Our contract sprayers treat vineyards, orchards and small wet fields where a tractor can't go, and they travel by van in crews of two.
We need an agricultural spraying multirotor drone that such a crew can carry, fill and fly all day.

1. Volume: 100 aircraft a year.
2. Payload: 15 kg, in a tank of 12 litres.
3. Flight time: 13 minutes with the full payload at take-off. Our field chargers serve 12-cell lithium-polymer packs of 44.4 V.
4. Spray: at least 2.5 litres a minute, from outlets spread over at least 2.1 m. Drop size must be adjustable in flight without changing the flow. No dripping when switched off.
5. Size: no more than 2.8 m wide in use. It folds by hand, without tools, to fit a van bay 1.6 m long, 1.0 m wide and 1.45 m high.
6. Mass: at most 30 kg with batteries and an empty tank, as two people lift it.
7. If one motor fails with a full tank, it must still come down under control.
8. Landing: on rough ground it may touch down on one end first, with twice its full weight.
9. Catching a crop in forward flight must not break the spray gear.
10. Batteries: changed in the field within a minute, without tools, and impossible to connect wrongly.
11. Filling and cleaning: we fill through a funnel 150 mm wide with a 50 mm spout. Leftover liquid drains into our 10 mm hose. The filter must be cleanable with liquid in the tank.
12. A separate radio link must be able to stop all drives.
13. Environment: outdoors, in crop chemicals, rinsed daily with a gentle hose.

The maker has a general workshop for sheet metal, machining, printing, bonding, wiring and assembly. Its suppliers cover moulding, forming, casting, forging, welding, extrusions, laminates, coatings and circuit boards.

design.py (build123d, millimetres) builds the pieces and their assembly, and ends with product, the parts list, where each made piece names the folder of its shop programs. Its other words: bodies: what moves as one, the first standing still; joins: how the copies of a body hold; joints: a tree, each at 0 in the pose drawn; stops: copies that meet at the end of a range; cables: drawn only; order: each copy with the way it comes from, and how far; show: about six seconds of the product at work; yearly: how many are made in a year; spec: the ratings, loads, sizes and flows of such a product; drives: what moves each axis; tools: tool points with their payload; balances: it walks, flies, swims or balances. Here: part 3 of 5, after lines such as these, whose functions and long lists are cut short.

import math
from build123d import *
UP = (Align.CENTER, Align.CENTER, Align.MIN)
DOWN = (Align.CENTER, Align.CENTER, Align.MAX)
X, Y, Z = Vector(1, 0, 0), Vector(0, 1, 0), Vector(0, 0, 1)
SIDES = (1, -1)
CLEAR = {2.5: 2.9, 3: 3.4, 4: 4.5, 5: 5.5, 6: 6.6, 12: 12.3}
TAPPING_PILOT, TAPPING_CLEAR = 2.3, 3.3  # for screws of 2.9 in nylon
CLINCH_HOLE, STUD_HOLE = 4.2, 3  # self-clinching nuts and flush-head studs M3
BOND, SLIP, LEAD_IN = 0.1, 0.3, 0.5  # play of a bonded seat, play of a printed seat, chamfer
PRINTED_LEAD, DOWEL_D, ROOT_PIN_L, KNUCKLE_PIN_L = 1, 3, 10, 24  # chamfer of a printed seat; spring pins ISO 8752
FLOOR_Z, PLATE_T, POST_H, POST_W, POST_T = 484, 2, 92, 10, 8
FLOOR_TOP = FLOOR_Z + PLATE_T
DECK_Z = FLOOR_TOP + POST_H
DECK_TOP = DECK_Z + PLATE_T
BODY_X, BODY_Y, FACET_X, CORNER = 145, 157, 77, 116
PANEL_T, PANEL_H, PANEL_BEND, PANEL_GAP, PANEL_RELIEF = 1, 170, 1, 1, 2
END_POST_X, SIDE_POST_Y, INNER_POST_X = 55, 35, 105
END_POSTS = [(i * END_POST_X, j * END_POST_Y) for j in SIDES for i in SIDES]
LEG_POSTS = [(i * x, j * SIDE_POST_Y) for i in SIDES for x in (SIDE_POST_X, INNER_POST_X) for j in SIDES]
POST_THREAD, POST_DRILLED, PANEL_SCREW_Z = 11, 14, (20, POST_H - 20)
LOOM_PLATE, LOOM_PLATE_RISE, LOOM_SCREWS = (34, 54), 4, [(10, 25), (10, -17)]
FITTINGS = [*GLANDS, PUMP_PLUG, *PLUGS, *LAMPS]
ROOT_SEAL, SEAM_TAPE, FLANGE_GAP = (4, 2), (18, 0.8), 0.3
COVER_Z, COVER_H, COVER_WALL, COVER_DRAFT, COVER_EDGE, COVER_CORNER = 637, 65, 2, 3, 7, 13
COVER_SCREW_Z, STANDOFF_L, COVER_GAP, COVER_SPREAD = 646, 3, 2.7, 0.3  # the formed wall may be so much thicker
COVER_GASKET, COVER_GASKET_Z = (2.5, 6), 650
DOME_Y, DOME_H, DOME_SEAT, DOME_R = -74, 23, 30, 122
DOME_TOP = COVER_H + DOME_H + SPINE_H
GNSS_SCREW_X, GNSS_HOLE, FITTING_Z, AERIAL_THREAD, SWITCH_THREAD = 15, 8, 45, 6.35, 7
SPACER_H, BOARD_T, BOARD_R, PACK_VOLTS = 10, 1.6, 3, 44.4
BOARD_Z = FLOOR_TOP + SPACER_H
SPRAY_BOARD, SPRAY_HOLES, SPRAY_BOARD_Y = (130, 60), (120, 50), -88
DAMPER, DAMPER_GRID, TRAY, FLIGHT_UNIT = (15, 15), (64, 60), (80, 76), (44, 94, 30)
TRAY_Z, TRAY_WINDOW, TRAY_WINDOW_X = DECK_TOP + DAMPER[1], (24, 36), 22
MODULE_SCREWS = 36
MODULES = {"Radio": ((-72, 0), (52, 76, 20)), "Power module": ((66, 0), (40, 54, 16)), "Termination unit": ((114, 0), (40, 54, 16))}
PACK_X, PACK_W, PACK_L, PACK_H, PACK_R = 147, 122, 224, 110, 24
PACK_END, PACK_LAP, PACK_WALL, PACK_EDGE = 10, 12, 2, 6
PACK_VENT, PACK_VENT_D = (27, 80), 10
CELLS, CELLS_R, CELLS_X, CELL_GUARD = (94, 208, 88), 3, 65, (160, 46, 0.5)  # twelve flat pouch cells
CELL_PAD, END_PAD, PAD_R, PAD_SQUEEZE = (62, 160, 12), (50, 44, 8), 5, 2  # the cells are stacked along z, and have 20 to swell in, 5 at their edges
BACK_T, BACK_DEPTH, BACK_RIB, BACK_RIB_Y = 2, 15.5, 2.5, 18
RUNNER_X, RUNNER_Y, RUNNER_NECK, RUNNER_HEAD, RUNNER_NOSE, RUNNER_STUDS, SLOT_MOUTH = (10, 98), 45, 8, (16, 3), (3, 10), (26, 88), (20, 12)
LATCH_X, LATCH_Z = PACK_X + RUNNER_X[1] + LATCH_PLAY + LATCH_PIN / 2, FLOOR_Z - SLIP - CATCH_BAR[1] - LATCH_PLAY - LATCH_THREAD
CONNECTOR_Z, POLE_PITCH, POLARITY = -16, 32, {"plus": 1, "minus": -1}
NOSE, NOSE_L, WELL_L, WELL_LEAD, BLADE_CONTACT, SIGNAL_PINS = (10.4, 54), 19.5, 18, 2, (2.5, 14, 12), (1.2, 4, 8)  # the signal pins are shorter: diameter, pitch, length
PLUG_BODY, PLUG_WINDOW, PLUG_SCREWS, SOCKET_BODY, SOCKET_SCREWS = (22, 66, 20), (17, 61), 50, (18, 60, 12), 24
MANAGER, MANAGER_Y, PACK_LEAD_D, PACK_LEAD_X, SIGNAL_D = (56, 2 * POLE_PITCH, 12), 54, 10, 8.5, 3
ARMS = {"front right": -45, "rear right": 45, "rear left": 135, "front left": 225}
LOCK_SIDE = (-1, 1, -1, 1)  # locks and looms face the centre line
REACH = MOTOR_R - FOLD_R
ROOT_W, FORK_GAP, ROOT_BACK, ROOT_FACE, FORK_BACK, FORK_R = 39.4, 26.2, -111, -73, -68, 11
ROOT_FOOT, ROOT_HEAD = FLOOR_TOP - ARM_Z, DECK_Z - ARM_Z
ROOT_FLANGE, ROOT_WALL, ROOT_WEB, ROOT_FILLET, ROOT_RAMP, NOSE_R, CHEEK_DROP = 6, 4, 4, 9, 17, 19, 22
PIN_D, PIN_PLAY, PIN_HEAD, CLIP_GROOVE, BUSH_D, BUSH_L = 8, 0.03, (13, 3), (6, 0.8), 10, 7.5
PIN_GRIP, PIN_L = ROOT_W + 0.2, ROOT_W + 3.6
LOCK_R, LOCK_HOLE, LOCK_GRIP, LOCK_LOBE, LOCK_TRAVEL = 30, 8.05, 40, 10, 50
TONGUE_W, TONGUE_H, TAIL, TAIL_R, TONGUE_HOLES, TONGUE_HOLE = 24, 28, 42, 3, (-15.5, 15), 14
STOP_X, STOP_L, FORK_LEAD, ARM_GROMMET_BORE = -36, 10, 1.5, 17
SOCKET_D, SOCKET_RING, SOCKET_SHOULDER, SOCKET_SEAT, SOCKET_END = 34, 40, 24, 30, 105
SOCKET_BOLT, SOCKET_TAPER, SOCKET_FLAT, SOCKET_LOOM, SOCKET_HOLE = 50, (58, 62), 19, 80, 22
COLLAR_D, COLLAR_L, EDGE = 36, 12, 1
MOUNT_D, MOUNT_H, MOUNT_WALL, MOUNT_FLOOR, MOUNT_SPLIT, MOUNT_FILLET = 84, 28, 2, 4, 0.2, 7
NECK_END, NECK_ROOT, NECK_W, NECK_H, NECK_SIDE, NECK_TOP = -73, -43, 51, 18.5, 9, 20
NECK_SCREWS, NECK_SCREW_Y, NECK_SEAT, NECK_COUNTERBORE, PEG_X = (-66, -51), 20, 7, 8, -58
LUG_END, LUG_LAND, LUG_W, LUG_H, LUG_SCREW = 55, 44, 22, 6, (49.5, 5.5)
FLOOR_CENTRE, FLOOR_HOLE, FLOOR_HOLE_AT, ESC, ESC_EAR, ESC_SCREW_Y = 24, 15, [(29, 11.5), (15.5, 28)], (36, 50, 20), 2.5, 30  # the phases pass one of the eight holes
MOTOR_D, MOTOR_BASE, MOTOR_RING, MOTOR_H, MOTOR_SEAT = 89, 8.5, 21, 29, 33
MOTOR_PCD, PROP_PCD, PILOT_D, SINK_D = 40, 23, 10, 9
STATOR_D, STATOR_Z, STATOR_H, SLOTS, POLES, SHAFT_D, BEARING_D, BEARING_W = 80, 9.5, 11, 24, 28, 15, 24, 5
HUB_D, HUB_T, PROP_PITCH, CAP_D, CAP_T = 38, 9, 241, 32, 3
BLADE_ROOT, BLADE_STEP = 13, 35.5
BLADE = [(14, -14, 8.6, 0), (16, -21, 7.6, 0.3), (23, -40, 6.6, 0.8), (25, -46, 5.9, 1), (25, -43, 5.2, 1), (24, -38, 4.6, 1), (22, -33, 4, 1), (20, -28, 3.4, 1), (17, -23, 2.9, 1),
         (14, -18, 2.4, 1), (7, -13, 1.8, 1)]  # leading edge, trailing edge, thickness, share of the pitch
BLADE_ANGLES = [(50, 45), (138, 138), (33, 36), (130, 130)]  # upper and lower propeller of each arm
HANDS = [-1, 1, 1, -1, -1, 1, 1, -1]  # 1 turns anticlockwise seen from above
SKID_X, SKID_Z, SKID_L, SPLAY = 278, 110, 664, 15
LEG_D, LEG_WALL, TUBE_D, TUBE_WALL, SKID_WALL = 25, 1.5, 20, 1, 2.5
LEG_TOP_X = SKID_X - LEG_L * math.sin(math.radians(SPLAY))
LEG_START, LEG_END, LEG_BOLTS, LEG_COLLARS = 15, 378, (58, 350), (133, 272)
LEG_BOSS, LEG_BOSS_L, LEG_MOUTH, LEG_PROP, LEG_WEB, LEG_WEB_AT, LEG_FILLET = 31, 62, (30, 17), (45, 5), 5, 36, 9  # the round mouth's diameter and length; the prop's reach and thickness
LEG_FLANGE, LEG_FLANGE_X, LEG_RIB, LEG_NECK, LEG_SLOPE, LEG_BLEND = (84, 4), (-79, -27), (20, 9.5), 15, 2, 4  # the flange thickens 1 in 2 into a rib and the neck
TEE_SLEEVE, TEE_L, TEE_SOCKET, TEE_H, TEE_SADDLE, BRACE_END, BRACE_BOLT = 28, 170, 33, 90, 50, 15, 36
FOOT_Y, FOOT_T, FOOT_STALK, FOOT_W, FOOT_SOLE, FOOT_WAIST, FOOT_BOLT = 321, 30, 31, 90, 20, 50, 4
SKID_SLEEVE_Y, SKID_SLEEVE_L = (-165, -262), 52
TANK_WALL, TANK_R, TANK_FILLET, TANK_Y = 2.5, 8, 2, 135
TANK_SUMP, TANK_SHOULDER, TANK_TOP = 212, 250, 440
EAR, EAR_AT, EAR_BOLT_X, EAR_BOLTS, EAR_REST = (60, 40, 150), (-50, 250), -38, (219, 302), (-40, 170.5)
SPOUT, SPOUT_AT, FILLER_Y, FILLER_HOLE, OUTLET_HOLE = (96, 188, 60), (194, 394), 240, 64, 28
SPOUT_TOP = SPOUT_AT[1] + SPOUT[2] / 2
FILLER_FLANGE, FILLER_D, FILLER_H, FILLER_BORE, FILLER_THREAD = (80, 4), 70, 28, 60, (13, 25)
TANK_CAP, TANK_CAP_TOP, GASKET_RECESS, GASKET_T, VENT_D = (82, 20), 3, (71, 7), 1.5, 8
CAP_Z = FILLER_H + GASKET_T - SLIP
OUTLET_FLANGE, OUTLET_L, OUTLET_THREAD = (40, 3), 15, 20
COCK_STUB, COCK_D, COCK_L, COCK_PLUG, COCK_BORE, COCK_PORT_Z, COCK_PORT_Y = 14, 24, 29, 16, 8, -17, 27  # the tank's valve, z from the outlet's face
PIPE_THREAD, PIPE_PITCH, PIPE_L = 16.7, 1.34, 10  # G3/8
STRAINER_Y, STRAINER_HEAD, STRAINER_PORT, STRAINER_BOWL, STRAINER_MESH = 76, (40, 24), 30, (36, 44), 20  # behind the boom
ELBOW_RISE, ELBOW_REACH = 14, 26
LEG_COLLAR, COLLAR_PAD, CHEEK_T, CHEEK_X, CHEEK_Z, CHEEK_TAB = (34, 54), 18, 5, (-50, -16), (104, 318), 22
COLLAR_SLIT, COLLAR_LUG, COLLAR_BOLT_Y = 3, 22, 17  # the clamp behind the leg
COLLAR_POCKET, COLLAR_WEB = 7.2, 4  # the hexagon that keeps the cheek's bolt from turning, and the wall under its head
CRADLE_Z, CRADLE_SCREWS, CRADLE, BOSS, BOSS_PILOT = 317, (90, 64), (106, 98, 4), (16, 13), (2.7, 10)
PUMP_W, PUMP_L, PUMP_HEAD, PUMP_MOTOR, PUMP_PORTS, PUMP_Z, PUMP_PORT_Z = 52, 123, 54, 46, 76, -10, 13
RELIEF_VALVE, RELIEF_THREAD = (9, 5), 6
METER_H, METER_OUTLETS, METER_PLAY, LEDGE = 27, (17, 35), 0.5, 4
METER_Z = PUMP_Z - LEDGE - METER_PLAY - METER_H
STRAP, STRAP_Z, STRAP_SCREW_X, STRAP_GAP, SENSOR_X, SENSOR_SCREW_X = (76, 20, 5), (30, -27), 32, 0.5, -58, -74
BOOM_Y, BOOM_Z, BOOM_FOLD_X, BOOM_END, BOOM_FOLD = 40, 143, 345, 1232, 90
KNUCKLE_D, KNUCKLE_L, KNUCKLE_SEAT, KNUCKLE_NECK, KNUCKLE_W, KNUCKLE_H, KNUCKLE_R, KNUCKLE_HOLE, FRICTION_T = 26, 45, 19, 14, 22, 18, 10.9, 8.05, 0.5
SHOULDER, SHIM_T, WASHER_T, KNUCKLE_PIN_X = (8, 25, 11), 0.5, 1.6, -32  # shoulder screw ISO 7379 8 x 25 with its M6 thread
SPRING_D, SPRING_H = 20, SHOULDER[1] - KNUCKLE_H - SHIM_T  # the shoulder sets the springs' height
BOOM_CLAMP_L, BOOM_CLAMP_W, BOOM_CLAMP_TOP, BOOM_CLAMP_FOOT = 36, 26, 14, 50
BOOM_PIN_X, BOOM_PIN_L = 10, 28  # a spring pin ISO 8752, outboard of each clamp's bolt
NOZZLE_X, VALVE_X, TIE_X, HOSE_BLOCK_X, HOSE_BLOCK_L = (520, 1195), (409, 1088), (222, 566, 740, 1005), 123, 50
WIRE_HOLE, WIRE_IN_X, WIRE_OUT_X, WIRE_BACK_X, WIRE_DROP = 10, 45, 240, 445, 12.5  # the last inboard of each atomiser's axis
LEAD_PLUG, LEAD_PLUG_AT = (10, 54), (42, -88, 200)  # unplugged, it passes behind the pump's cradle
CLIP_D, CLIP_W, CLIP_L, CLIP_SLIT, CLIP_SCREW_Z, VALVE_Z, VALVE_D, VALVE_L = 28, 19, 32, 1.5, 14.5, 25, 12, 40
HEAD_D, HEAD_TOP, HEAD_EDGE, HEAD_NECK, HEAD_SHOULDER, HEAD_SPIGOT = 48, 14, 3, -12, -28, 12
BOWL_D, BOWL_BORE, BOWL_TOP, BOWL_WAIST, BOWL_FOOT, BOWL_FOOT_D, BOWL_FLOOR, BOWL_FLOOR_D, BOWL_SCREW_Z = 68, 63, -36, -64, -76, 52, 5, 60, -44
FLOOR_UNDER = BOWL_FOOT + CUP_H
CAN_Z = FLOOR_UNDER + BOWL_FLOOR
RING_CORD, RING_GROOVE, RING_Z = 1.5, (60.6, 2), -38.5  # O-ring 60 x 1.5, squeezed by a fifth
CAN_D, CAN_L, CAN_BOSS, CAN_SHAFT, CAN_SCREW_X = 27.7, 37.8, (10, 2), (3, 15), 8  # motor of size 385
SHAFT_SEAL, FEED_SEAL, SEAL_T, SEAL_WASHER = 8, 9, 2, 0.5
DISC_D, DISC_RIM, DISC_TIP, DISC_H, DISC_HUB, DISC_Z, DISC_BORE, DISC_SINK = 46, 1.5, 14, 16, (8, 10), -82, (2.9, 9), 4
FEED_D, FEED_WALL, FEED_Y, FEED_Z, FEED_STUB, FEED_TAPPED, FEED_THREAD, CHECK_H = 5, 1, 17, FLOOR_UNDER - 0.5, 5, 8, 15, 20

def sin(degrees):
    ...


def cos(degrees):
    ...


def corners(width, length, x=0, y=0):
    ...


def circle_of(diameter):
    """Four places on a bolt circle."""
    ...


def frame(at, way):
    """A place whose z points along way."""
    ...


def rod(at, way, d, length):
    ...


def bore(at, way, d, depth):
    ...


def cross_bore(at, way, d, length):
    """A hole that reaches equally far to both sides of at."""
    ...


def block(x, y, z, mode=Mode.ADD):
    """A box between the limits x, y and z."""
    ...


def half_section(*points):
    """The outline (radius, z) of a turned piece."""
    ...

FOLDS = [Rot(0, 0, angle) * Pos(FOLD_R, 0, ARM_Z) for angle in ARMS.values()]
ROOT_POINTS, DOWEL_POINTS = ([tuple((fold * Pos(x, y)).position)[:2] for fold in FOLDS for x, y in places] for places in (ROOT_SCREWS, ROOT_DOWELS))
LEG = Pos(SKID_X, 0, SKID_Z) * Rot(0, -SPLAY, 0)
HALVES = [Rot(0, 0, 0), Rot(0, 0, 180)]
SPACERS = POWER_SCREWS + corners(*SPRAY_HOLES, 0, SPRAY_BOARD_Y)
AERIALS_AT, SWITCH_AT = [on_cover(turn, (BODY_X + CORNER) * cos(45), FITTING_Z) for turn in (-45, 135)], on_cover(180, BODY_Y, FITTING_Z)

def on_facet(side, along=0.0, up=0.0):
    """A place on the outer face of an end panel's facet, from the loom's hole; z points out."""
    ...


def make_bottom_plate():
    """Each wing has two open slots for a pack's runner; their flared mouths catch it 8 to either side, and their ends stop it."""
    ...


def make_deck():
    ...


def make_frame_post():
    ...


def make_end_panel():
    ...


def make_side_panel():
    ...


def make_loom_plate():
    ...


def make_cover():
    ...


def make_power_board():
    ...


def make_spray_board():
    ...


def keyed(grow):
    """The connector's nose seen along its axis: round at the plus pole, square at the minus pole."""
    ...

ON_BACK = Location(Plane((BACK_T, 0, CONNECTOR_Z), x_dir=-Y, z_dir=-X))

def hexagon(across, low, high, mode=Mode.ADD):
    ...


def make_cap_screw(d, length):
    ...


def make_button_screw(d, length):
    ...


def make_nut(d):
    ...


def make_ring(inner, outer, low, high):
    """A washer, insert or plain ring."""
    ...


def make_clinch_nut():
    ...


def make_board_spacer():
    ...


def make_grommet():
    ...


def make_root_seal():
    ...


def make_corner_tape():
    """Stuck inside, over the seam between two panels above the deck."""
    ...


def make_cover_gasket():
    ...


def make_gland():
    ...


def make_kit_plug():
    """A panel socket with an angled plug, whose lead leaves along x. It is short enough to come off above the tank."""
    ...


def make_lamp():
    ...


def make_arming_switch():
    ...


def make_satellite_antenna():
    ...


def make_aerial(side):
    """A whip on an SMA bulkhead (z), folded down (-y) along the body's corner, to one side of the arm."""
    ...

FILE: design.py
def make_module(size):
    """A cased electronic unit, screwed down from below, with two sockets at each end and three on each side."""
    with BuildPart() as module:
        Box(*size, align=UP)
        fillet(module.edges().filter_by(Axis.Z), 4)
        chamfer(module.edges().group_by(Axis.Z)[-1], 1.5)
        for x, y in corners(size[0] / 2, size[1]):
            with Locations((x, y, size[2] / 2)):
                Box(9, 5, 5, mode=Mode.SUBTRACT)
        with Locations((0, 0, size[2] / 2)):
            with GridLocations(size[0], size[1] / 4, 2, 3):
                Box(5, 9, 5, mode=Mode.SUBTRACT)
        with Locations((0, 0, size[2])):
            with GridLocations(5, 0, 5, 1):
                Box(2, size[1] / 2, 3, mode=Mode.SUBTRACT)
        for side in SIDES:
            bore((0, side * MODULE_SCREWS / 2, 0), Z, 3, 6)
    return module.part


def make_damper():
    with BuildPart() as damper:
        Cylinder(DAMPER[0] / 2, DAMPER[1], align=UP)
        bore((0, 0, 0), Z, 4, 5)
        bore((0, 0, DAMPER[1]), -Z, 4, 5)
    return damper.part


def make_battery():
    with BuildPart() as battery:
        with BuildSketch(Plane.XZ):
            RectangleRounded(CELLS[0], CELLS[2], CELLS_R)
        extrude(amount=CELLS[1] / 2, both=True)
    return battery.part


def connector(body, screws):
    """The insulator of a power connector, with a tapped ear at each side; its face lies on z = 0."""
    Box(*body, align=DOWN)
    with BuildSketch() as ears:
        SlotCenterToCenter(screws, 10)
    extrude(ears.sketch, -6)
    for side in SIDES:
        bore((side * screws / 2, 0, 0), -Z, 3, 6)


def contacts(z, play=0.0, mode=Mode.ADD):
    """Two blades and four shorter signal pins, which stand on z."""
    with Locations((0, 0, z)):
        with GridLocations(0, POLE_PITCH, 1, 2):
            Box(*(v + play for v in BLADE_CONTACT), align=UP, mode=mode)
        with GridLocations(SIGNAL_PINS[1], SIGNAL_PINS[1], 2, 2):
            Cylinder((SIGNAL_PINS[0] + play) / 2, SIGNAL_PINS[2] + play, align=UP, mode=mode)


def make_pack_plug():
    """The drone's half. Its blades end 6 deep in a well too narrow for a finger, whose flared mouth catches the nose."""
    top = PACK_X - BODY_X + PANEL_T - 0.5
    with BuildPart() as plug:
        connector(PLUG_BODY, PLUG_SCREWS)
        with BuildSketch():
            RectangleRounded(*(v - SLIP for v in PLUG_WINDOW), 2)
        extrude(amount=top)
        extrude(keyed(SLIP).moved(Pos(0, 0, top)), WELL_L, dir=-Z, mode=Mode.SUBTRACT)
        loft([keyed(SLIP + grow).moved(Pos(0, 0, top + grow - WELL_LEAD)) for grow in (0, WELL_LEAD)], mode=Mode.SUBTRACT)
        contacts(top - WELL_L)
    return plug.part


def make_pack_socket():
    """The pack's half, whose contacts lie inside a keyed nose."""
    with BuildPart() as socket:
        connector(SOCKET_BODY, SOCKET_SCREWS)
        extrude(keyed(0), NOSE_L, dir=Z)
        chamfer(socket.edges().group_by(Axis.Z)[-1], EDGE)
        with Locations(Pos(0, 0, NOSE_L) * Rot(0, 180, 0)):
            contacts(0, SLIP, Mode.SUBTRACT)
    return socket.part


def make_lock_pin():
    """A ball lock pin; its shoulder bears on z = 0."""
    with BuildPart() as pin:
        revolve(half_section((0, -LOCK_GRIP - 8), (PIN_D / 2 - 1, -LOCK_GRIP - 8), (PIN_D / 2, -LOCK_GRIP - 7), (PIN_D / 2, 0), (6, 0), (6, 2.5), (PIN_D / 2, 2.5), (PIN_D / 2, 21), (0, 21)), Axis.Z)
        with Locations(*[(side * 2.8, 0, -LOCK_GRIP - 1.5) for side in SIDES]):  # the balls stand out to 9.5 and keep the pin in until its button is pressed; drawn released
            Sphere(1.2)
    return pin.part


def make_lock_handle():
    with BuildPart() as handle:
        with BuildSketch(Plane.XY.offset(2.5)):
            SlotOverall(40, 15)
        extrude(amount=15)
        fillet(handle.edges().filter_by(Plane.XY), 1.5)
        Hole(PIN_D / 2)
    return handle.part


def make_motor_base():
    tower = BEARING_D / 2 + 2
    with BuildPart() as base:
        revolve(half_section((BEARING_D / 2 - 2, 0), (MOUNT_D / 2, 0), (MOTOR_D / 2, 2.5), (MOTOR_D / 2, MOTOR_BASE), (MOTOR_D / 2 - 2, MOTOR_BASE), (MOTOR_D / 2 - 3, 2.5), (25, 2.5), (24, 7),
                             (tower, 7), (tower, MOTOR_RING), (BEARING_D / 2, MOTOR_RING), (BEARING_D / 2, MOTOR_RING - BEARING_W), (BEARING_D / 2 - 2, MOTOR_RING - BEARING_W),
                             (BEARING_D / 2 - 2, 2 + BEARING_W), (BEARING_D / 2, 2 + BEARING_W), (BEARING_D / 2, 2), (BEARING_D / 2 - 2, 2)), Axis.Z)
        for at in circle_of(MOTOR_PCD):
            bore((*at, 0), Z, 4, 7)
    return base.part


def make_motor_stator():
    with BuildPart() as stator:
        with BuildSketch(Plane.XY.offset(STATOR_Z)):
            Circle(STATOR_D / 2 - 12)
            with PolarLocations(STATOR_D / 2 - 6.5, SLOTS):
                Rectangle(12.6, 6.4)
            Circle(BEARING_D / 2 + 2, mode=Mode.SUBTRACT)
            with PolarLocations(21, 6):
                Circle(4.5, mode=Mode.SUBTRACT)
        extrude(amount=STATOR_H)
    return stator.part


def make_motor_magnet_ring():
    with BuildPart() as ring:
        with BuildSketch(Plane.XY.offset(MOTOR_BASE + 0.5)):
            Circle(MOTOR_D / 2)
            Circle(MOTOR_D / 2 - 2, mode=Mode.SUBTRACT)
            with PolarLocations(STATOR_D / 2 + 1.8, POLES):
                Rectangle(2.6, 7.5)
        extrude(amount=MOTOR_RING - MOTOR_BASE - 0.5)
    return ring.part


def make_motor_bell():
    with BuildPart() as bell:
        revolve(half_section((0, 2.5), (SHAFT_D / 2, 2.5), (SHAFT_D / 2, MOTOR_RING + 2), (16, MOTOR_RING + 2), (19, MOTOR_H - 2), (MOTOR_D / 2 - 5, MOTOR_H - 2), (MOTOR_D / 2 - 2, MOTOR_H - 4.5),
                             (MOTOR_D / 2 - 2, MOTOR_RING), (MOTOR_D / 2, MOTOR_RING), (MOTOR_D / 2, MOTOR_H - 3), (MOTOR_D / 2 - 4, MOTOR_H), (CAP_D / 2 + 2, MOTOR_H), (CAP_D / 2, MOTOR_SEAT),
                             (PILOT_D / 2, MOTOR_SEAT), (PILOT_D / 2, MOTOR_SEAT + 4), (0, MOTOR_SEAT + 4)), Axis.Z)
        for at in circle_of(PROP_PCD):
            bore((*at, MOTOR_SEAT), -Z, 3, 8)
    return bell.part


def make_speed_controller():
    """Its cooling face lies on z = 0."""
    with BuildPart() as controller:
        Box(*ESC, align=UP)
        fillet(controller.edges().filter_by(Axis.Z), 3)
        with BuildSketch():
            SlotCenterToCenter(2 * ESC_SCREW_Y, 9, rotation=90)
        extrude(amount=ESC_EAR)
        with GridLocations(0, 2 * ESC_SCREW_Y, 1, 2):
            Hole(CLEAR[3] / 2)
    return controller.part


def blade_section(radius, lead, trail, thickness, share, hand):
    """A cambered aerofoil across the blade, set to the propeller's pitch."""
    slope, chord = share * PROP_PITCH / (2 * math.pi * radius), lead - trail
    stations = [(1, 0.1), (0.8, 0.5), (0.55, 0.88), (0.3, 1), (0.12, 0.8), (0.03, 0.42)]  # share of the chord, share of the thickness

    def point(along, rise):
        y = lead - along * chord
        return Vector(radius, hand * y, HUB_T / 2 + y * slope + 0.14 * share * chord * along * (1 - along) + rise * thickness / 2)

    points = [point(a, t) for a, t in stations] + [point(0, 0)] + [point(a, -t) for a, t in reversed(stations)]
    return Face(Wire([Edge.make_spline(points, parameters=list(range(len(points)))), Edge.make_line(points[-1], points[0])]))


def make_propeller(hand):
    with BuildPart() as propeller:
        blade = loft([blade_section(BLADE_ROOT + k * BLADE_STEP, *row, hand) for k, row in enumerate(BLADE)])
        add(blade.rotate(Axis.Z, 180))
        for low in (HUB_T, -HUB_T):
            bore((0, 0, low), Z, HUB_D - 2, HUB_T)
        Cylinder(HUB_D / 2, HUB_T, align=UP)
        Hole(PILOT_D / 2)
        with Locations(*circle_of(PROP_PCD)):
            Hole(3.2 / 2)
    return propeller.part


def make_pump_housing():
    """Stands on z = 0: valve head, crank case, motor. The inlet points to -x."""
    with BuildPart() as pump:
        with BuildSketch():
            RectangleRounded(PUMP_W, PUMP_W, 8)
        extrude(amount=PUMP_HEAD)
        Cylinder(PUMP_MOTOR / 2, PUMP_L, align=UP)
        chamfer(pump.edges().sort_by(Axis.Z)[-1], 3)
        rod((-PUMP_PORTS / 2, 0, PUMP_PORT_Z), X, 14, PUMP_PORTS)
        bore((-PUMP_PORTS / 2, 0, PUMP_PORT_Z), X, 10, 16)
        bore((PUMP_PORTS / 2, 0, PUMP_PORT_Z), -X, 8, 16)
        revolve(half_section((0, 30), (19, 30), (19, 48), (4.05, 48), (4.05, 58), (13, 58), (13, 104), (4.05, 104), (4.05, 112), (0, 112)), Axis.Z, mode=Mode.SUBTRACT)
        bore((0, 0, 40), Y, 4, PUMP_W)  # breather
        bore((0, -PUMP_W / 2, PUMP_PORT_Z), Y, RELIEF_THREAD, RELIEF_VALVE[1])
    return pump.part


def make_bypass_cap():
    """The bright screw over the pump's bypass valve; its head bears on z = 0."""
    d, height = RELIEF_VALVE
    with BuildPart() as cap:
        revolve(half_section((0, -height), (RELIEF_THREAD / 2, -height), (RELIEF_THREAD / 2, 0), (d / 2, 0), (d / 2, height - LEAD_IN), (d / 2 - LEAD_IN, height), (0, height)), Axis.Z)
        hexagon(4, height - 3, height, Mode.SUBTRACT)
    return cap.part


def make_pump_rotor():
    with BuildPart() as rotor:
        rod((0, 0, 32), Z, 8, 79.9)
        rod((0, 0, 60), Z, 25, 42)
        rod((2, 0, 36), Z, 26, 11.9)
    return rotor.part


def make_flow_meter():
    """Stands on z = 0, its back on y = 0; one inlet and two outlets point down."""
    with BuildPart() as meter:
        block((-PUMP_W / 2, PUMP_W / 2), (-PUMP_W, 0), (0, METER_H))
        fillet(meter.edges().filter_by(Axis.Z), 6)
        for x, y in ((METER_OUTLETS[0], -METER_OUTLETS[1]), (-METER_OUTLETS[0], -METER_OUTLETS[1]), (0, -18)):
            rod((x, y, 0), -Z, 14, 18)
            bore((x, y, -18), Z, 8, 14)
    return meter.part


def make_level_sensor():
    """Its head bears on z = 0, and its probe points to the tank."""
    with BuildPart() as sensor:
        block((-30, 7), (-7, 7), (0, 9))
        fillet(sensor.edges().filter_by(Axis.Z), 3)
        rod((0, 0, 0), -Z, 10, CRADLE[2] + BOSS[1] - 1)
        bore((SENSOR_SCREW_X - SENSOR_X, 0, 0), Z, TAPPING_CLEAR, 9)
    return sensor.part


def make_tank_valve_body():
    """Its swivel nut seats on z = 0. The port to +y takes the strainer, the push-in port to -y a drain hose of 10."""
    port = Vector(0, 0, COCK_PORT_Z)
    with BuildPart() as valve:
        rod((0, 0, 0), Z, OUTLET_THREAD, COCK_STUB)
        hexagon(COCK_D + 2, -5, 0)
        rod((0, 0, 0), -Z, COCK_D, COCK_L)
        rod(port, Y, PIPE_THREAD + 5, COCK_PORT_Y)
        rod(port, -Y, 16, COCK_PORT_Y)
        bore((0, 0, COCK_STUB), -Z, COCK_BORE, COCK_L)
        bore((0, 0, -COCK_L), Z, COCK_PLUG, COCK_L + COCK_PORT_Z + COCK_BORE)
        cross_bore(port, Y, COCK_BORE, 2 * COCK_PORT_Y)
        bore(port + Y * COCK_PORT_Y, -Y, PIPE_THREAD, PIPE_L + 2)
        bore(port - Y * COCK_PORT_Y, Y, 10, 14)
    return valve.part


def make_tank_valve_key():
    """Its passage turns from above to where its lever points: to the strainer as drawn, shut at a quarter turn, to the drain at a half."""
    with BuildPart() as key:
        rod((0, 0, -COCK_L - 2), Z, COCK_PLUG, COCK_L + COCK_PORT_Z + COCK_BORE + 2)
        block((-3, 3), (-10, 22), (-COCK_L - 10, -COCK_L - 1))
        fillet(key.edges().filter_by(Axis.X).group_by(Axis.Z)[0], 3)
        bore((0, 0, 0), -Z, COCK_BORE, COCK_BORE / 2 - COCK_PORT_Z + LEAD_IN)
        bore((0, 0, COCK_PORT_Z), Y, COCK_BORE - LEAD_IN, COCK_PLUG)
    return key.part


def make_strainer_head():
    """Its ports lie along y. Liquid comes from -y, goes down into the mesh, and rises round it to +y."""
    (d, height), inlet, riser = STRAINER_HEAD, COCK_PORT_Y - STRAINER_Y, (STRAINER_MESH + STRAINER_BOWL[0]) / 4 - 1
    with BuildPart() as head:
        Cylinder(d / 2, height)
        chamfer(head.edges().sort_by(Axis.Z)[-1], 5)
        rod((0, inlet, 0), Y, PIPE_THREAD + 5, STRAINER_PORT - inlet)
        rod((0, inlet, 0), -Y, PIPE_THREAD, PIPE_L)
        bore((0, -COCK_BORE, 0), -Y, 12, STRAINER_Y)
        bore((0, 0, 0), -Y, COCK_BORE, STRAINER_Y)
        bore((0, 0, 6), -Z, 12, height)
        bore((0, riser, 0), -Z, 6, height)
        bore((0, STRAINER_PORT, 0), -Y, COCK_BORE, STRAINER_PORT - riser + 3.5)
        bore((0, STRAINER_PORT, 0), -Y, PIPE_THREAD, PIPE_L + 1)
        bore((0, 0, -height / 2), Z, STRAINER_BOWL[0], 3)  # the bowl's thread and its O-ring are left out
    return head.part


def make_strainer_bowl():
    """It unscrews downward by hand, with the mesh in it."""
    (d, length), top = STRAINER_BOWL, 3 - STRAINER_HEAD[1] / 2
    with BuildPart() as bowl:
        rod((0, 0, top), -Z, d, length)
        chamfer(bowl.edges().sort_by(Axis.Z)[0], 2)
        bore((0, 0, top), -Z, d - 4, length - 2.5)
    return bowl.part


def make_strainer():
    """The mesh stands between the bowl's floor and the head."""
    length, top = STRAINER_BOWL[1] - 2.5, 3 - STRAINER_HEAD[1] / 2
    with BuildPart() as strainer:
        rod((0, 0, top), -Z, STRAINER_MESH, length)
        bore((0, 0, top), -Z, STRAINER_MESH - 2, length)
        for way in (X, Y):
            for share in (0.2, 0.5, 0.8):
                cross_bore((0, 0, top - share * length), way, 9, STRAINER_MESH + 2)
    return strainer.part


def make_outlet_elbow():
    """A push-in elbow G3/8 for hose of 10, which leaves along x."""
    with BuildPart() as elbow:
        rod((0, 0, 0), -Z, PIPE_THREAD, PIPE_L - 1)
        hexagon(20, 0, 5)
        rod((0, 0, 5), Z, 15, ELBOW_RISE + 3)
        rod((0, 0, ELBOW_RISE), X, 14, ELBOW_REACH)
        bore((0, 0, -PIPE_L), Z, 8, PIPE_L + ELBOW_RISE + 4)
        bore((0, 0, ELBOW_RISE), X, 7.5, ELBOW_REACH)
        bore((ELBOW_REACH, 0, ELBOW_RISE), -X, 10, 14)
    return elbow.part


def make_anti_drip_valve():
    """It is screwed on the feed tube until its hexagon seats on z = 0; hose of 6 goes in from above."""
    with BuildPart() as valve:
        hexagon(10, 0, 4)
        rod((0, 0, 4), Z, 10, CHECK_H - 4)
        bore((0, 0, 0), Z, FEED_D, FEED_STUB + 1)
        bore((0, 0, 0), Z, 2.5, CHECK_H)
        bore((0, 0, CHECK_H), -Z, 6, 11)
    return valve.part


def make_hose_splitter():
    """A push-in Y piece: hose of 8 at -x, two of 6 at +x."""
    half = HOSE_BLOCK_L / 2
    with BuildPart() as splitter:
        rod((-half - 4, 0, 0), X, VALVE_D, HOSE_BLOCK_L + 5)
        with BuildSketch(Plane.YZ.offset(half)):
            SlotCenterToCenter(12, VALVE_D)
        extrude(amount=20)
        bore((-half - 4, 0, 0), X, 8, 16)
        bore((-half, 0, 0), X, 5, HOSE_BLOCK_L + 6)
        cross_bore((half + 5, 0, 0), Y, 4.5, 16)
        for side in SIDES:
            bore((half + 5, side * 6, 0), X, 6, 15)
    return splitter.part


def make_valve_body():
    with BuildPart() as valve:
        rod((-VALVE_L / 2, 0, 0), X, VALVE_D, VALVE_L)
        rod((0, 0, 0), Z, 8, 10)
        cross_bore((0, 0, 0), X, 3, VALVE_L)
        for side in SIDES:
            bore((side * VALVE_L / 2, 0, 0), -X * side, 6, 12)
        bore((0, 0, -3.5), Z, 6, 14)
    return valve.part


def make_valve_key():
    with BuildPart() as key:
        rod((0, 0, -3.5), Z, 6, 15)
        block((-10, 10), (-2, 2), (10, 19))
        fillet(key.edges().filter_by(Axis.Y).group_by(Axis.Z)[-1], 3)
        cross_bore((0, 0, 0), X, 3, 8)
    return key.part


def make_atomiser_motor():
    """The can's front lies on z = 0, and the shaft points down."""
    shaft = CAN_SHAFT[0] / 2 + 0.02
    with BuildPart() as can:
        revolve(half_section((shaft, -CAN_BOSS[1]), (CAN_BOSS[0] / 2, -CAN_BOSS[1]), (CAN_BOSS[0] / 2, 0), (CAN_D / 2, 0), (CAN_D / 2, CAN_L), (0, CAN_L), (0, CAN_L - 2), (shaft, CAN_L - 2), (shaft, CAN_L - 6),
                             (9.5, CAN_L - 6), (9.5, 5), (shaft, 5)), Axis.Z)
        for side in SIDES:
            bore((side * CAN_SCREW_X, 0, 0), Z, 2.5, 3)
    return can.part


def make_atomiser_armature():
    with BuildPart() as armature:
        rod((0, 0, -CAN_SHAFT[1]), Z, CAN_SHAFT[0], CAN_SHAFT[1] + CAN_L - 2.1)
        rod((0, 0, 5.1), Z, 18, CAN_L - 12)
    return armature.part

def make_cable_tie():
    """Drawn closed round the boom (x) and a hose of 6 on top of it."""
    with BuildPart() as tie:
        for grow, mode in ((1, Mode.ADD), (0, Mode.SUBTRACT)):
            with BuildSketch(Plane.YZ):
                big, small, rise = TUBE_D / 2 + grow, 3.5 + grow, TUBE_D / 2 + 3.2
                lean = math.degrees(math.asin((big - small) / rise))
                Circle(big)
                with Locations((0, rise)):
                    Circle(small)
                flank = [(big * cos(lean), big * sin(lean)), (small * cos(lean), rise + small * sin(lean))]
                Polygon(*flank, *[(-y, z) for y, z in reversed(flank)], align=None)
            extrude(amount=2.4, both=True, mode=mode)
        block((-3, 3), (-3, 3), (-TUBE_D / 2 - 5, -TUBE_D / 2 - 0.5))
    return tie.part


# ---------------------------------------------------------------- where each copy stands

def facing(at, way, x):
    return Location(Plane(Vector(at), x_dir=x, z_dir=way))


def spread(frames, *places):
    """Each of the places in each of the frames."""
    return [f * p for f in frames for p in places]


def screws(points, z, way):
    return [frame((x, y, z), way) for x, y in points]


def through(at, way, grip):
    """Head and nut of a bolt; way is the side of the head."""
    return frame(Vector(at) + way * grip / 2, way), frame(Vector(at) - way * grip / 2, -way)


def along_legs(*places):
    return [(leg * Pos(x, 0, z)).position for leg in LEGS for x, z in places]


END_PANELS = spread(HALVES, Pos(0, -BODY_Y, FLOOR_TOP))
SIDE_PANELS = spread(HALVES, Rot(0, 0, 90) * Pos(0, -BODY_X, FLOOR_TOP))
FACETS = [(END_PANELS[k], side) for k, side in ((0, 1), (1, -1), (1, 1), (0, -1))]
LOOMS = [panel * on_facet(side) for panel, side in FACETS]
LOOM_FIXINGS = [panel * on_facet(side, *at) for panel, side in FACETS for at in LOOM_SCREWS]
COVER_FIXINGS = spread(END_PANELS + SIDE_PANELS, frame((0, 0, COVER_SCREW_Z - FLOOR_TOP), -Y))
COVER = Pos(0, 0, COVER_Z)
SWITCH, AERIALS = COVER * SWITCH_AT, spread([COVER], *AERIALS_AT)
PACKS = spread(HALVES, Pos(PACK_X, 0, FLOOR_TOP + PACK_H / 2))
PLUG_FACES = spread(SIDE_PANELS, facing((0, PANEL_T, PACK_H / 2 + CONNECTOR_Z), -Y, X))
RUNNERS = spread(PACKS, Pos(0, 0, -PACK_H / 2))
STUDS = spread(RUNNERS, *screws([(x, side * RUNNER_Y) for side in SIDES for x in RUNNER_STUDS], PANEL_T, -Z))
LATCHES = spread(HALVES, frame((LATCH_X, 0, LATCH_Z), -Z))
MANAGERS = spread(PACKS, facing((BACK_T, MANAGER_Y, CONNECTOR_Z), X, Y))
MOUNTS = spread(FOLDS, Pos(REACH, 0, 0), Pos(REACH, 0, 0) * Rot(180, 0, 0))
MOTORS = spread(MOUNTS, Pos(0, 0, MOUNT_H))
BELLS = [MOTORS[2 * k + low] * Rot(0, 0, (BLADE_ANGLES[k][low] - arm) * SIDES[low]) for k, arm in enumerate(ARMS.values()) for low in (0, 1)]
PROPELLERS = [bell * Pos(0, 0, MOTOR_SEAT + k % 2 * HUB_T) * Rot(k % 2 * 180, 0, 0) for k, bell in enumerate(BELLS)]
SOCKETS = [fold * Rot(90 - 90 * side, 0, 0) for fold, side in zip(FOLDS, LOCK_SIDE)]
PIVOTS = spread(SOCKETS, facing((0, ROOT_W / 2, 0), Y, -X))
LOCKS = spread(SOCKETS, facing((-LOCK_R, ROOT_W / 2, 0), Y, Z))
SOCKET_BOLTS = [[fold * end for end in through((SOCKET_BOLT, 0, 0), Z, 2 * SOCKET_FLAT)] for fold in FOLDS]
LEGS = spread(HALVES, LEG)
COLLARS = [leg * Pos(0, 0, along) * half for leg, half in zip(LEGS, HALVES) for along in LEG_COLLARS]
SKIDS = [Pos(side * SKID_X, 0, SKID_Z) for side in SIDES]
SLEEVES = [skid * Pos(0, y, 0) * Rot(0, 0, 90 * side) for skid, y, side in zip(SKIDS, SKID_SLEEVE_Y, SIDES)]
GEAR_BOLTS = {"Leg bolt": [through(at, -Y, LEG_BOSS) for at in along_legs((0, LEG_BOLTS[1]))],
              "Tee bolt": [through(at, Vector(side * cos(SPLAY), 0, sin(SPLAY)), TEE_SOCKET - 1) for at, side in zip(along_legs((0, LEG_BOLTS[0])), SIDES)],
              "Bracket bolt": [spread([collar], *through((0, (COLLAR_WEB - CHEEK_T - EAR[1]) / 2, 0), Y, COLLAR_WEB + CHEEK_T)) for collar in COLLARS],
              "Collar bolt": [spread([collar], *through((0, COLLAR_BOLT_Y, 0), X * SIDES[k // 2], COLLAR_PAD)) for k, collar in enumerate(COLLARS)],
              "Brace bolt": [through((side * (SKID_X - BRACE_BOLT), 0, SKID_Z), -Y, TEE_SLEEVE + 1) for side in SIDES],
              "Skid bolt": [through((side * SKID_X, -BOOM_Y, SKID_Z), X * side, TEE_SLEEVE - 1) for side in SIDES],
              "Saddle bolt": [through((side * SKID_X, BOOM_Y, SKID_Z), X * side, BOOM_CLAMP_L) for side in SIDES],
              "Boom bolt": [through((side * SKID_X, BOOM_Y, BOOM_Z), -Y, BOOM_CLAMP_W) for side in SIDES],
              "Foot bolt": [through((x, y, SKID_Z), X * math.copysign(1, x), FOOT_STALK - 2 * BOND) for x, y in corners(2 * SKID_X, 2 * (FOOT_Y - FOOT_BOLT))],
              "Rest bolt": [through(at - Y * (EAR[1] + CHEEK_T) / 2, -Y, CHEEK_T) for at in along_legs(EAR_REST)]}  # the ear lies on its nut until the sleeves are in
CHEEKS = [leg * Pos(0, y, 0) * Rot(90, 0, 0) for leg, y in zip(LEGS, (-EAR[1] / 2, EAR[1] / 2 + CHEEK_T))]
TANK_FRONTS, TANK_BACKS = zip(*[through(at - Y * CHEEK_T / 2, -Y, EAR[1] + CHEEK_T) for at in along_legs(*((EAR_BOLT_X, z) for z in EAR_BOLTS))])
FILLER = Pos(0, FILLER_Y, SPOUT_TOP)
CRADLE_AT = Pos(0, -TANK_Y - BOSS[1], CRADLE_Z)
PUMP = CRADLE_AT * Pos(0, -CRADLE[2] - PUMP_W / 2, PUMP_Z)
METER = CRADLE_AT * Pos(0, -CRADLE[2], METER_Z)
STRAPS = [CRADLE_AT * facing((0, -CRADLE[2] - PUMP_W, z), -Y, X) for z in STRAP_Z]
SENSOR = CRADLE_AT * facing((SENSOR_X, -CRADLE[2], 0), -Y, X)
COCK = Pos(0, 0, TANK_SUMP - OUTLET_L)
STRAINER = COCK * Pos(0, STRAINER_Y, COCK_PORT_Z)
ELBOW = STRAINER * facing((0, STRAINER_PORT, 0), Y, -X)
BOOM = Pos(0, BOOM_Y, BOOM_Z)
BOOM_CLAMPS = [BOOM * half * Pos(SKID_X, 0, 0) for half in HALVES]
OVER = [Rot(0, 0, 0), Rot(0, 180, 0)]
KNUCKLES = [BOOM * flip * Pos(BOOM_FOLD_X, 0, 0) for flip in OVER]
BLOCKS = [BOOM * flip * Pos(HOSE_BLOCK_X, 0, 0) * Rot(90, 0, 0) for flip in OVER]
NOZZLES, VALVES, TIES = ([BOOM * Pos(side * x, 0, 0) for side in SIDES for x in places] for places in (NOZZLE_X, VALVE_X, TIE_X))
CLIP_SCREW = frame((0, -CLIP_W / 2, CLIP_SCREW_Z), -Y)
CAN = Pos(0, 0, CAN_Z)
BOWL_WALLS = spread(NOZZLES, *(frame((side * BOWL_D / 2, 0, BOWL_SCREW_Z), X * side) for side in SIDES))
BOWL_FEET = spread(NOZZLES, *screws([(side * CAN_SCREW_X, 0) for side in SIDES], FLOOR_UNDER, -Z))
UNDER_FLOOR = [facing((x, y, FLOOR_Z), -Z, -Y) for x, y in FITTINGS]

AT = {
    "Bottom plate": [Pos(0, 0, FLOOR_Z)],
    "Deck": [Pos(0, 0, DECK_Z)],
    "Frame post": [Pos(x, y, FLOOR_TOP) for x, y in END_POSTS] + [Pos(x, y, FLOOR_TOP) * Rot(0, 0, 90) for x, y in LEG_POSTS],
    "Plate screw, thread lock": screws(ROOT_POINTS + END_POSTS, FLOOR_Z, -Z),
    "Deck screw, thread lock": screws(ROOT_POINTS + END_POSTS + LEG_POSTS, DECK_TOP, Z),
    "End panel": END_PANELS,
    "Side panel": SIDE_PANELS,
    "Panel screw, thread lock": [panel * frame((side * x, 0, z), -Y) for panels, x in ((END_PANELS, END_POST_X), (SIDE_PANELS, SIDE_POST_Y)) for panel in panels for side in SIDES for z in PANEL_SCREW_Z],
    "Loom plate": [loom * (Pos() if side > 0 else Pos(0, 0, PANEL_T) * OVER[1]) for loom, (_, side) in zip(LOOMS, FACETS)],
    "Loom plate screw, thread lock": spread(LOOM_FIXINGS, Pos(0, 0, PANEL_T)),
    "Clinch nut": spread(LOOM_FIXINGS, Pos(0, 0, -PANEL_T) * OVER[1]),
    "Cover standoff": spread(COVER_FIXINGS, Pos(0, 0, -PANEL_T)),
    "Grommet": spread(LOOMS, Pos(0, 0, PANEL_T)),
    "Root seal": spread(FOLDS, *(facing((ROOT_FACE - ROOT_SEAL[0] / 2, side * ROOT_W / 2, ROOT_FOOT + POST_H / 2), Y * side, X) for side in SIDES)),
    "Corner tape": spread([Pos(0, 0, (DECK_TOP + FLOOR_TOP + PANEL_H) / 2)], *spread(HALVES, *OVER)),
    "Cover gasket": [Pos(0, 0, COVER_GASKET_Z)],
    "Cover": [COVER],
    "Cover screw": spread(COVER_FIXINGS, Pos(0, 0, COVER_GAP + COVER_WALL + COVER_SPREAD - (COVER_SCREW_Z - COVER_Z) * sin(COVER_DRAFT))),
    "Satellite antenna": [COVER * Pos(0, DOME_Y, DOME_TOP)],
    "Antenna screw": screws([(side * GNSS_SCREW_X, DOME_Y) for side in SIDES], COVER_Z + DOME_TOP - COVER_WALL, -Z),
    "Radio aerial": [AERIALS[0] * Pos(0, 0, COVER_SPREAD)],
    "Termination aerial": [AERIALS[1] * Pos(0, 0, COVER_SPREAD)],
    "Aerial nut": spread(AERIALS, Pos(0, 0, -COVER_WALL) * OVER[1]),
    "Arming switch": [SWITCH * Pos(0, 0, COVER_SPREAD)],
    "Switch nut": [SWITCH * Pos(0, 0, -COVER_WALL) * OVER[1]],
    "Cable gland": UNDER_FLOOR[:2],
    "Pump plug": UNDER_FLOOR[2:3],
    "Spray kit plug": UNDER_FLOOR[3:5],
    "Status lamp": UNDER_FLOOR[5:],
    "Fitting nut": [Pos(x, y, FLOOR_TOP) for x, y in FITTINGS],
    "Power board": [Pos(0, 0, BOARD_Z)],
    "Spray board": [Pos(0, SPRAY_BOARD_Y, BOARD_Z)],
    "Board spacer": [Pos(x, y, FLOOR_TOP) for x, y in SPACERS],
    "Spacer screw, thread lock": screws(SPACERS, FLOOR_Z, -Z),
    "Board screw": screws(SPACERS, BOARD_Z + BOARD_T, Z),
    "Avionics tray": [Pos(0, 0, TRAY_Z)],
    "Rubber damper": [Pos(x, y, DECK_TOP) for x, y in corners(*DAMPER_GRID)],
    "Damper screw, thread lock": screws(corners(*DAMPER_GRID), DECK_Z, -Z) + screws(corners(*DAMPER_GRID), TRAY_Z + PLATE_T, Z),
    "Flight controller": [Pos(0, 0, TRAY_Z + PLATE_T)],
    **{name: [Pos(*at, DECK_TOP)] for name, (at, _) in MODULES.items()},
    "Module screw": [frame((x, y + side * MODULE_SCREWS / 2, z), -Z) for x, y, z in [(0, 0, TRAY_Z)] + [(*at, DECK_Z) for at, _ in MODULES.values()] for side in SIDES],
    "Pack plug": PLUG_FACES,
    "Pack plug screw, thread lock": spread(PLUG_FACES, *(Pos(side * PLUG_SCREWS / 2, 0, PANEL_T) for side in SIDES)),
    "Right pack shell": PACKS[:1],
    "Left pack shell": PACKS[1:],
    "Pack back": PACKS,
    "Pack end": spread(PACKS, *(Rot(turn, 0, 0) * Pos(0, PACK_L / 2 - PACK_END, 0) for turn in (0, 180))),
    "Battery": spread(PACKS, Pos(CELLS_X, 0, 0)),
    "Cell guard": spread(PACKS, facing((CELLS_X - CELLS[0] / 2, 0, 0), -X, Y)),
    "Cell pad": spread(PACKS, *(facing((CELLS_X, 0, side * (PACK_H / 2 - PANEL_T - CELL_PAD[2])), Z * side, X) for side in SIDES)),
    "End pad": spread(PACKS, *(facing((CELLS_X, side * (CELLS[1] - PAD_SQUEEZE) / 2, 0), Y * side, X) for side in SIDES)),
    "Pack socket": spread(PACKS, ON_BACK),
    "Pack socket screw, thread lock": spread(PACKS, *(ON_BACK * Pos(side * SOCKET_SCREWS / 2, 0, BACK_T) for side in SIDES)),
    "Battery manager": MANAGERS,
    "Manager screw, thread lock": spread(MANAGERS, *screws([(0, side * MODULE_SCREWS / 2) for side in SIDES], -BACK_T, -Z)),
    "Pack vent": [pack * Pos(PACK_VENT[0], side * PACK_VENT[1], PACK_H / 2) for pack, side in zip(PACKS, SIDES)],
    "Pack runner": RUNNERS,
    "Runner stud": STUDS,
    "Runner nut": spread(STUDS, Pos(0, 0, PANEL_T + PLATE_T + SLIP + RUNNER_HEAD[1])),
    "Latch body": LATCHES,
    "Latch pin": LATCHES,
    "Arm root": FOLDS,
    "Root pin": [Pos(x, y, FLOOR_Z + ROOT_PIN_L) for x, y in DOWEL_POINTS],
    "Stop screw": spread(FOLDS, Pos(STOP_X, 0, TONGUE_H / 2 + STOP_L)),
    "Stop nut": spread(FOLDS, Pos(STOP_X, 0, NOSE_R)),
    "Pivot pin": PIVOTS,
    "Pivot clip": spread(PIVOTS, Pos(0, 0, -PIN_GRIP - 0.75)),
    "Lock pin": LOCKS,
    "Lock handle": LOCKS,
    "Arm socket": SOCKETS,
    "Pivot bush": spread(FOLDS, *(frame((0, side * TONGUE_W / 2, 0), Y * side) for side in SIDES)),
    "Arm tube": SOCKETS,
    "Arm grommet": spread(SOCKETS, facing((SOCKET_LOOM, 0, 0), Y, X)),
    "Socket bolt": [bolt for bolt, _ in SOCKET_BOLTS],
    "Socket nut": [nut for _, nut in SOCKET_BOLTS],
    "Arm collar": spread(FOLDS, frame((SOCKET_END, 0, 0), X), frame((REACH + NECK_END, 0, 0), -X)),
    "Motor mount": MOUNTS,
    "Clamp screw": spread(MOUNTS, *screws([(x, NECK_SCREW_Y) for x in NECK_SCREWS], NECK_SEAT, Z)),
    "Lug screw": spread(MOUNTS, Pos(*LUG_SCREW, LUG_H)),
    "Peg screw": spread(MOUNTS, Pos(PEG_X, 0, NECK_H)),
    "Speed controller": spread(MOUNTS, Pos(0, 0, MOUNT_H - MOUNT_FLOOR) * OVER[1]),
    "Controller screw": spread(MOUNTS, *screws([(0, side * ESC_SCREW_Y) for side in SIDES], MOUNT_H - MOUNT_FLOOR - ESC_EAR, -Z)),
    "Motor screw, thread lock": spread(MOUNTS, *screws(circle_of(MOTOR_PCD), MOUNT_H - MOUNT_FLOOR, -Z)),
    "Motor base": MOTORS,
    "Motor stator": MOTORS,
    "Motor bearing": spread(MOTORS, Pos(0, 0, 2), Pos(0, 0, MOTOR_RING - BEARING_W)),
    "Motor bell": BELLS,
    "Motor magnet ring": BELLS,
    "Anticlockwise propeller": [place for place, hand in zip(PROPELLERS, HANDS) if hand > 0],
    "Clockwise propeller": [place for place, hand in zip(PROPELLERS, HANDS) if hand < 0],
    "Propeller cap": spread(BELLS, Pos(0, 0, MOTOR_SEAT + HUB_T)),
    "Propeller screw, thread lock": spread(BELLS, *screws(circle_of(PROP_PCD), MOTOR_SEAT + HUB_T + CAP_T, Z)),
    "Leg socket": spread(HALVES, Pos(LEG_TOP_X, 0, FLOOR_Z)),
    "Leg socket screw": screws(LEG_POSTS, FLOOR_Z - LEG_FLANGE[1], -Z),
    "Leg": spread(LEGS, Rot(0, -90, 0)),
    "Leg tee": spread(HALVES, SKIDS[0]),
    "Skid": spread(SKIDS, Rot(0, 0, 90)),
    "Brace": [Pos(0, 0, SKID_Z)],
    "Front foot": [Pos(side * SKID_X, -FOOT_Y, 0) for side in SIDES],
    "Rear foot": [Pos(side * SKID_X, FOOT_Y, 0) * HALVES[1] for side in SIDES],
    "Skid sleeve": SLEEVES,
    **{name: [bolt for bolt, _ in pairs] for name, pairs in GEAR_BOLTS.items()},
    **{name.replace("bolt", "nut"): [nut for _, nut in pairs] for name, pairs in GEAR_BOLTS.items()},
    "Tank": [Pos()],
    "Leg collar": COLLARS,
    "Locating cheek": CHEEKS[:1],
    "Tank cheek": CHEEKS[1:],
    "Ear sleeve": spread(TANK_FRONTS, Rot(0, 90, 0)),
    "Cheek washer": list(TANK_FRONTS),
    "Ear washer": list(TANK_BACKS),
    "Tank bolt": spread(TANK_FRONTS, Pos(0, 0, WASHER_T)),
    "Tank nut": spread(TANK_BACKS, Pos(0, 0, WASHER_T)),
    "Filler neck": [FILLER],
    "Cap gasket": [FILLER * Pos(0, 0, FILLER_H)],
    "Tank cap": [FILLER * Pos(0, 0, CAP_Z)],
    "Cap breather": [FILLER * Pos(0, 0, CAP_Z + TANK_CAP_TOP)],
    "Tank outlet": [Pos(0, 0, TANK_SUMP)],
    "Tank valve body": [COCK],
    "Tank valve key": [COCK],
    "Strainer head": [STRAINER],
    "Strainer bowl": [STRAINER],
    "Strainer": [STRAINER],
    "Outlet elbow": [ELBOW],
    "Tank boss": [frame((x, -TANK_Y, z), -Y) for x, z in corners(*CRADLE_SCREWS, 0, CRADLE_Z)],
    "Pump cradle": [CRADLE_AT],
    "Cradle screw": [CRADLE_AT * frame((x, -CRADLE[2], z), -Y) for x, z in corners(*CRADLE_SCREWS)],
    "Pump housing": [PUMP],
    "Pump rotor": [PUMP],
    "Bypass cap": [PUMP * frame((0, -PUMP_W / 2, PUMP_PORT_Z), -Y)],
    "Flow meter": [METER],
    "Pump strap": STRAPS,
    "Strap screw": spread(STRAPS, *(Pos(side * STRAP_SCREW_X, 0, STRAP[2]) for side in SIDES)),
    "Level sensor": [SENSOR],
    "Sensor screw": [SENSOR * Pos(SENSOR_SCREW_X - SENSOR_X, 0, 9)],
    "Boom centre": [BOOM],
    "Boom clamp": BOOM_CLAMPS,
    "Boom pin": spread(BOOM_CLAMPS, Pos(BOOM_PIN_X, 0, BOOM_CLAMP_TOP)),
    "Hose block": BLOCKS,
    "Hose splitter": spread(BLOCKS, Pos(0, 0, VALVE_Z)),
    "Boom knuckle": spread(KNUCKLES, *OVER),
    "Knuckle pin": spread(spread(KNUCKLES, *OVER), Pos(KNUCKLE_PIN_X, 0, KNUCKLE_PIN_L / 2)),
    "Friction washer": KNUCKLES,
    "Knuckle shim": spread(KNUCKLES, Pos(0, 0, KNUCKLE_H / 2)),
    "Knuckle disc springs": spread(KNUCKLES, Pos(0, 0, KNUCKLE_H / 2 + SHIM_T)),
    "Knuckle bolt": spread(KNUCKLES, Pos(0, 0, KNUCKLE_H / 2 + SHIM_T + SPRING_H)),
    "Knuckle washer": spread(KNUCKLES, frame((0, 0, -KNUCKLE_H / 2), -Z)),
    "Knuckle nut": spread(KNUCKLES, frame((0, 0, -KNUCKLE_H / 2 - WASHER_T), -Z)),
    "Boom wing": spread([BOOM], *HALVES),
    "Boom grommet": [BOOM * facing((side * x, 0, 0), way, X) for side in SIDES for x, way in ((WIRE_IN_X, Z), (WIRE_OUT_X, Y), (WIRE_BACK_X, -Z), *((x - WIRE_DROP, -Z) for x in NOZZLE_X))],
    "Boom lead plug": [frame((side * LEAD_PLUG_AT[0], LEAD_PLUG_AT[1] - LEAD_PLUG[1] / 2, LEAD_PLUG_AT[2]), Y) for side in SIDES],
    "Boom end cap": [BOOM * frame((side * BOOM_END, 0, 0), X * side) for side in SIDES],
    "Valve clip": VALVES,
    "Valve body": spread(VALVES, Pos(0, 0, VALVE_Z)),
    "Valve key": spread(VALVES, Pos(0, 0, VALVE_Z)),
    "Clip screw": spread(VALVES + BLOCKS + SLEEVES, CLIP_SCREW),
    "Cable tie": TIES,
    "Atomiser head": NOZZLES,
    "Head bolt": spread(NOZZLES, Pos(0, 0, HEAD_TOP)),
    "Head nut": spread(NOZZLES, frame((0, 0, -TUBE_D / 2), -Z)),
    "Bowl ring": spread(NOZZLES, Pos(0, 0, RING_Z)),
    "Atomiser bowl": NOZZLES,
    "Bowl washer": BOWL_WALLS,
    "Bowl screw": spread(BOWL_WALLS, Pos(0, 0, SEAL_WASHER)),
    "Shaft seal": spread(NOZZLES, CAN * Pos(0, 0, -CAN_BOSS[1] - BOND - SEAL_T)),
    "Feed seal": spread(NOZZLES, CAN * Pos(0, FEED_Y, -SEAL_T)),
    "Atomiser motor": spread(NOZZLES, CAN),
    "Atomiser armature": spread(NOZZLES, CAN),
    "Atomiser motor washer": BOWL_FEET,
    "Atomiser motor screw": spread(BOWL_FEET, Pos(0, 0, SEAL_WASHER)),
    "Feed cup": spread(NOZZLES, Pos(0, 0, FLOOR_UNDER)),
    "Atomiser disc": spread(NOZZLES, Pos(0, 0, DISC_Z)),
    "Anti-drip valve": spread(NOZZLES, Pos(0, FEED_Y, HEAD_TOP)),
    "Feed tube": spread(NOZZLES, Pos(0, FEED_Y, FEED_Z) * Rot(0, -90, 0)),
}


def copies(name, piece):
    return [place * piece for place in AT[name]]


if __name__ == "__main__":
    assembly = Compound(children=[
        *copies("Bottom plate", make_bottom_plate()),  # Bottom plate
        *copies("Deck", make_deck()),  # Deck
        *copies("Frame post", make_frame_post()),  # Frame post
        *copies("Plate screw, thread lock", make_cap_screw(4, 8)),  # Plate screw, thread lock
        *copies("Deck screw, thread lock", make_cap_screw(4, 8)),  # Deck screw, thread lock
        *copies("End panel", make_end_panel()),  # End panel
        *copies("Side panel", make_side_panel()),  # Side panel
        *copies("Panel screw, thread lock", make_button_screw(3, 8)),  # Panel screw, thread lock
        *copies("Loom plate", make_loom_plate()),  # Loom plate
        *copies("Loom plate screw, thread lock", make_button_screw(3, 6)),  # Loom plate screw, thread lock
        *copies("Clinch nut", make_clinch_nut()),  # Clinch nut
        *copies("Cover standoff", make_ring(3, CLINCH_HOLE, 0, STANDOFF_L)),  # Cover standoff
        *copies("Grommet", make_grommet()),  # Grommet
        *copies("Root seal", make_root_seal()),  # Root seal
        *copies("Corner tape", make_corner_tape()),  # Corner tape
        *copies("Cover gasket", make_cover_gasket()),  # Cover gasket
        *copies("Cover", make_cover()),  # Cover
        *copies("Cover screw", make_button_screw(3, 6)),  # Cover screw
        *copies("Satellite antenna", make_satellite_antenna()),  # Satellite antenna
        *copies("Antenna screw", make_button_screw(3, 6)),  # Antenna screw
        *copies("Radio aerial", make_aerial(1)),  # Radio aerial
        *copies("Termination aerial", make_aerial(-1)),  # Termination aerial
        *copies("Aerial nut", make_nut(AERIAL_THREAD)),  # Aerial nut
        *copies("Arming switch", make_arming_switch()),  # Arming switch
        *copies("Switch nut", make_nut(SWITCH_THREAD)),  # Switch nut
        *copies("Cable gland", make_gland()),  # Cable gland
        *copies("Pump plug", make_kit_plug()),  # Pump plug
        *copies("Spray kit plug", make_kit_plug()),  # Spray kit plug
        *copies("Status lamp", make_lamp()),  # Status lamp
        *copies("Fitting nut", make_nut(12)),  # Fitting nut
        *copies("Power board", make_power_board()),  # Power board
        *copies("Spray board", make_spray_board()),  # Spray board
        *copies("Board spacer", make_board_spacer()),  # Board spacer
        *copies("Spacer screw, thread lock", make_button_screw(3, 6)),  # Spacer screw, thread lock
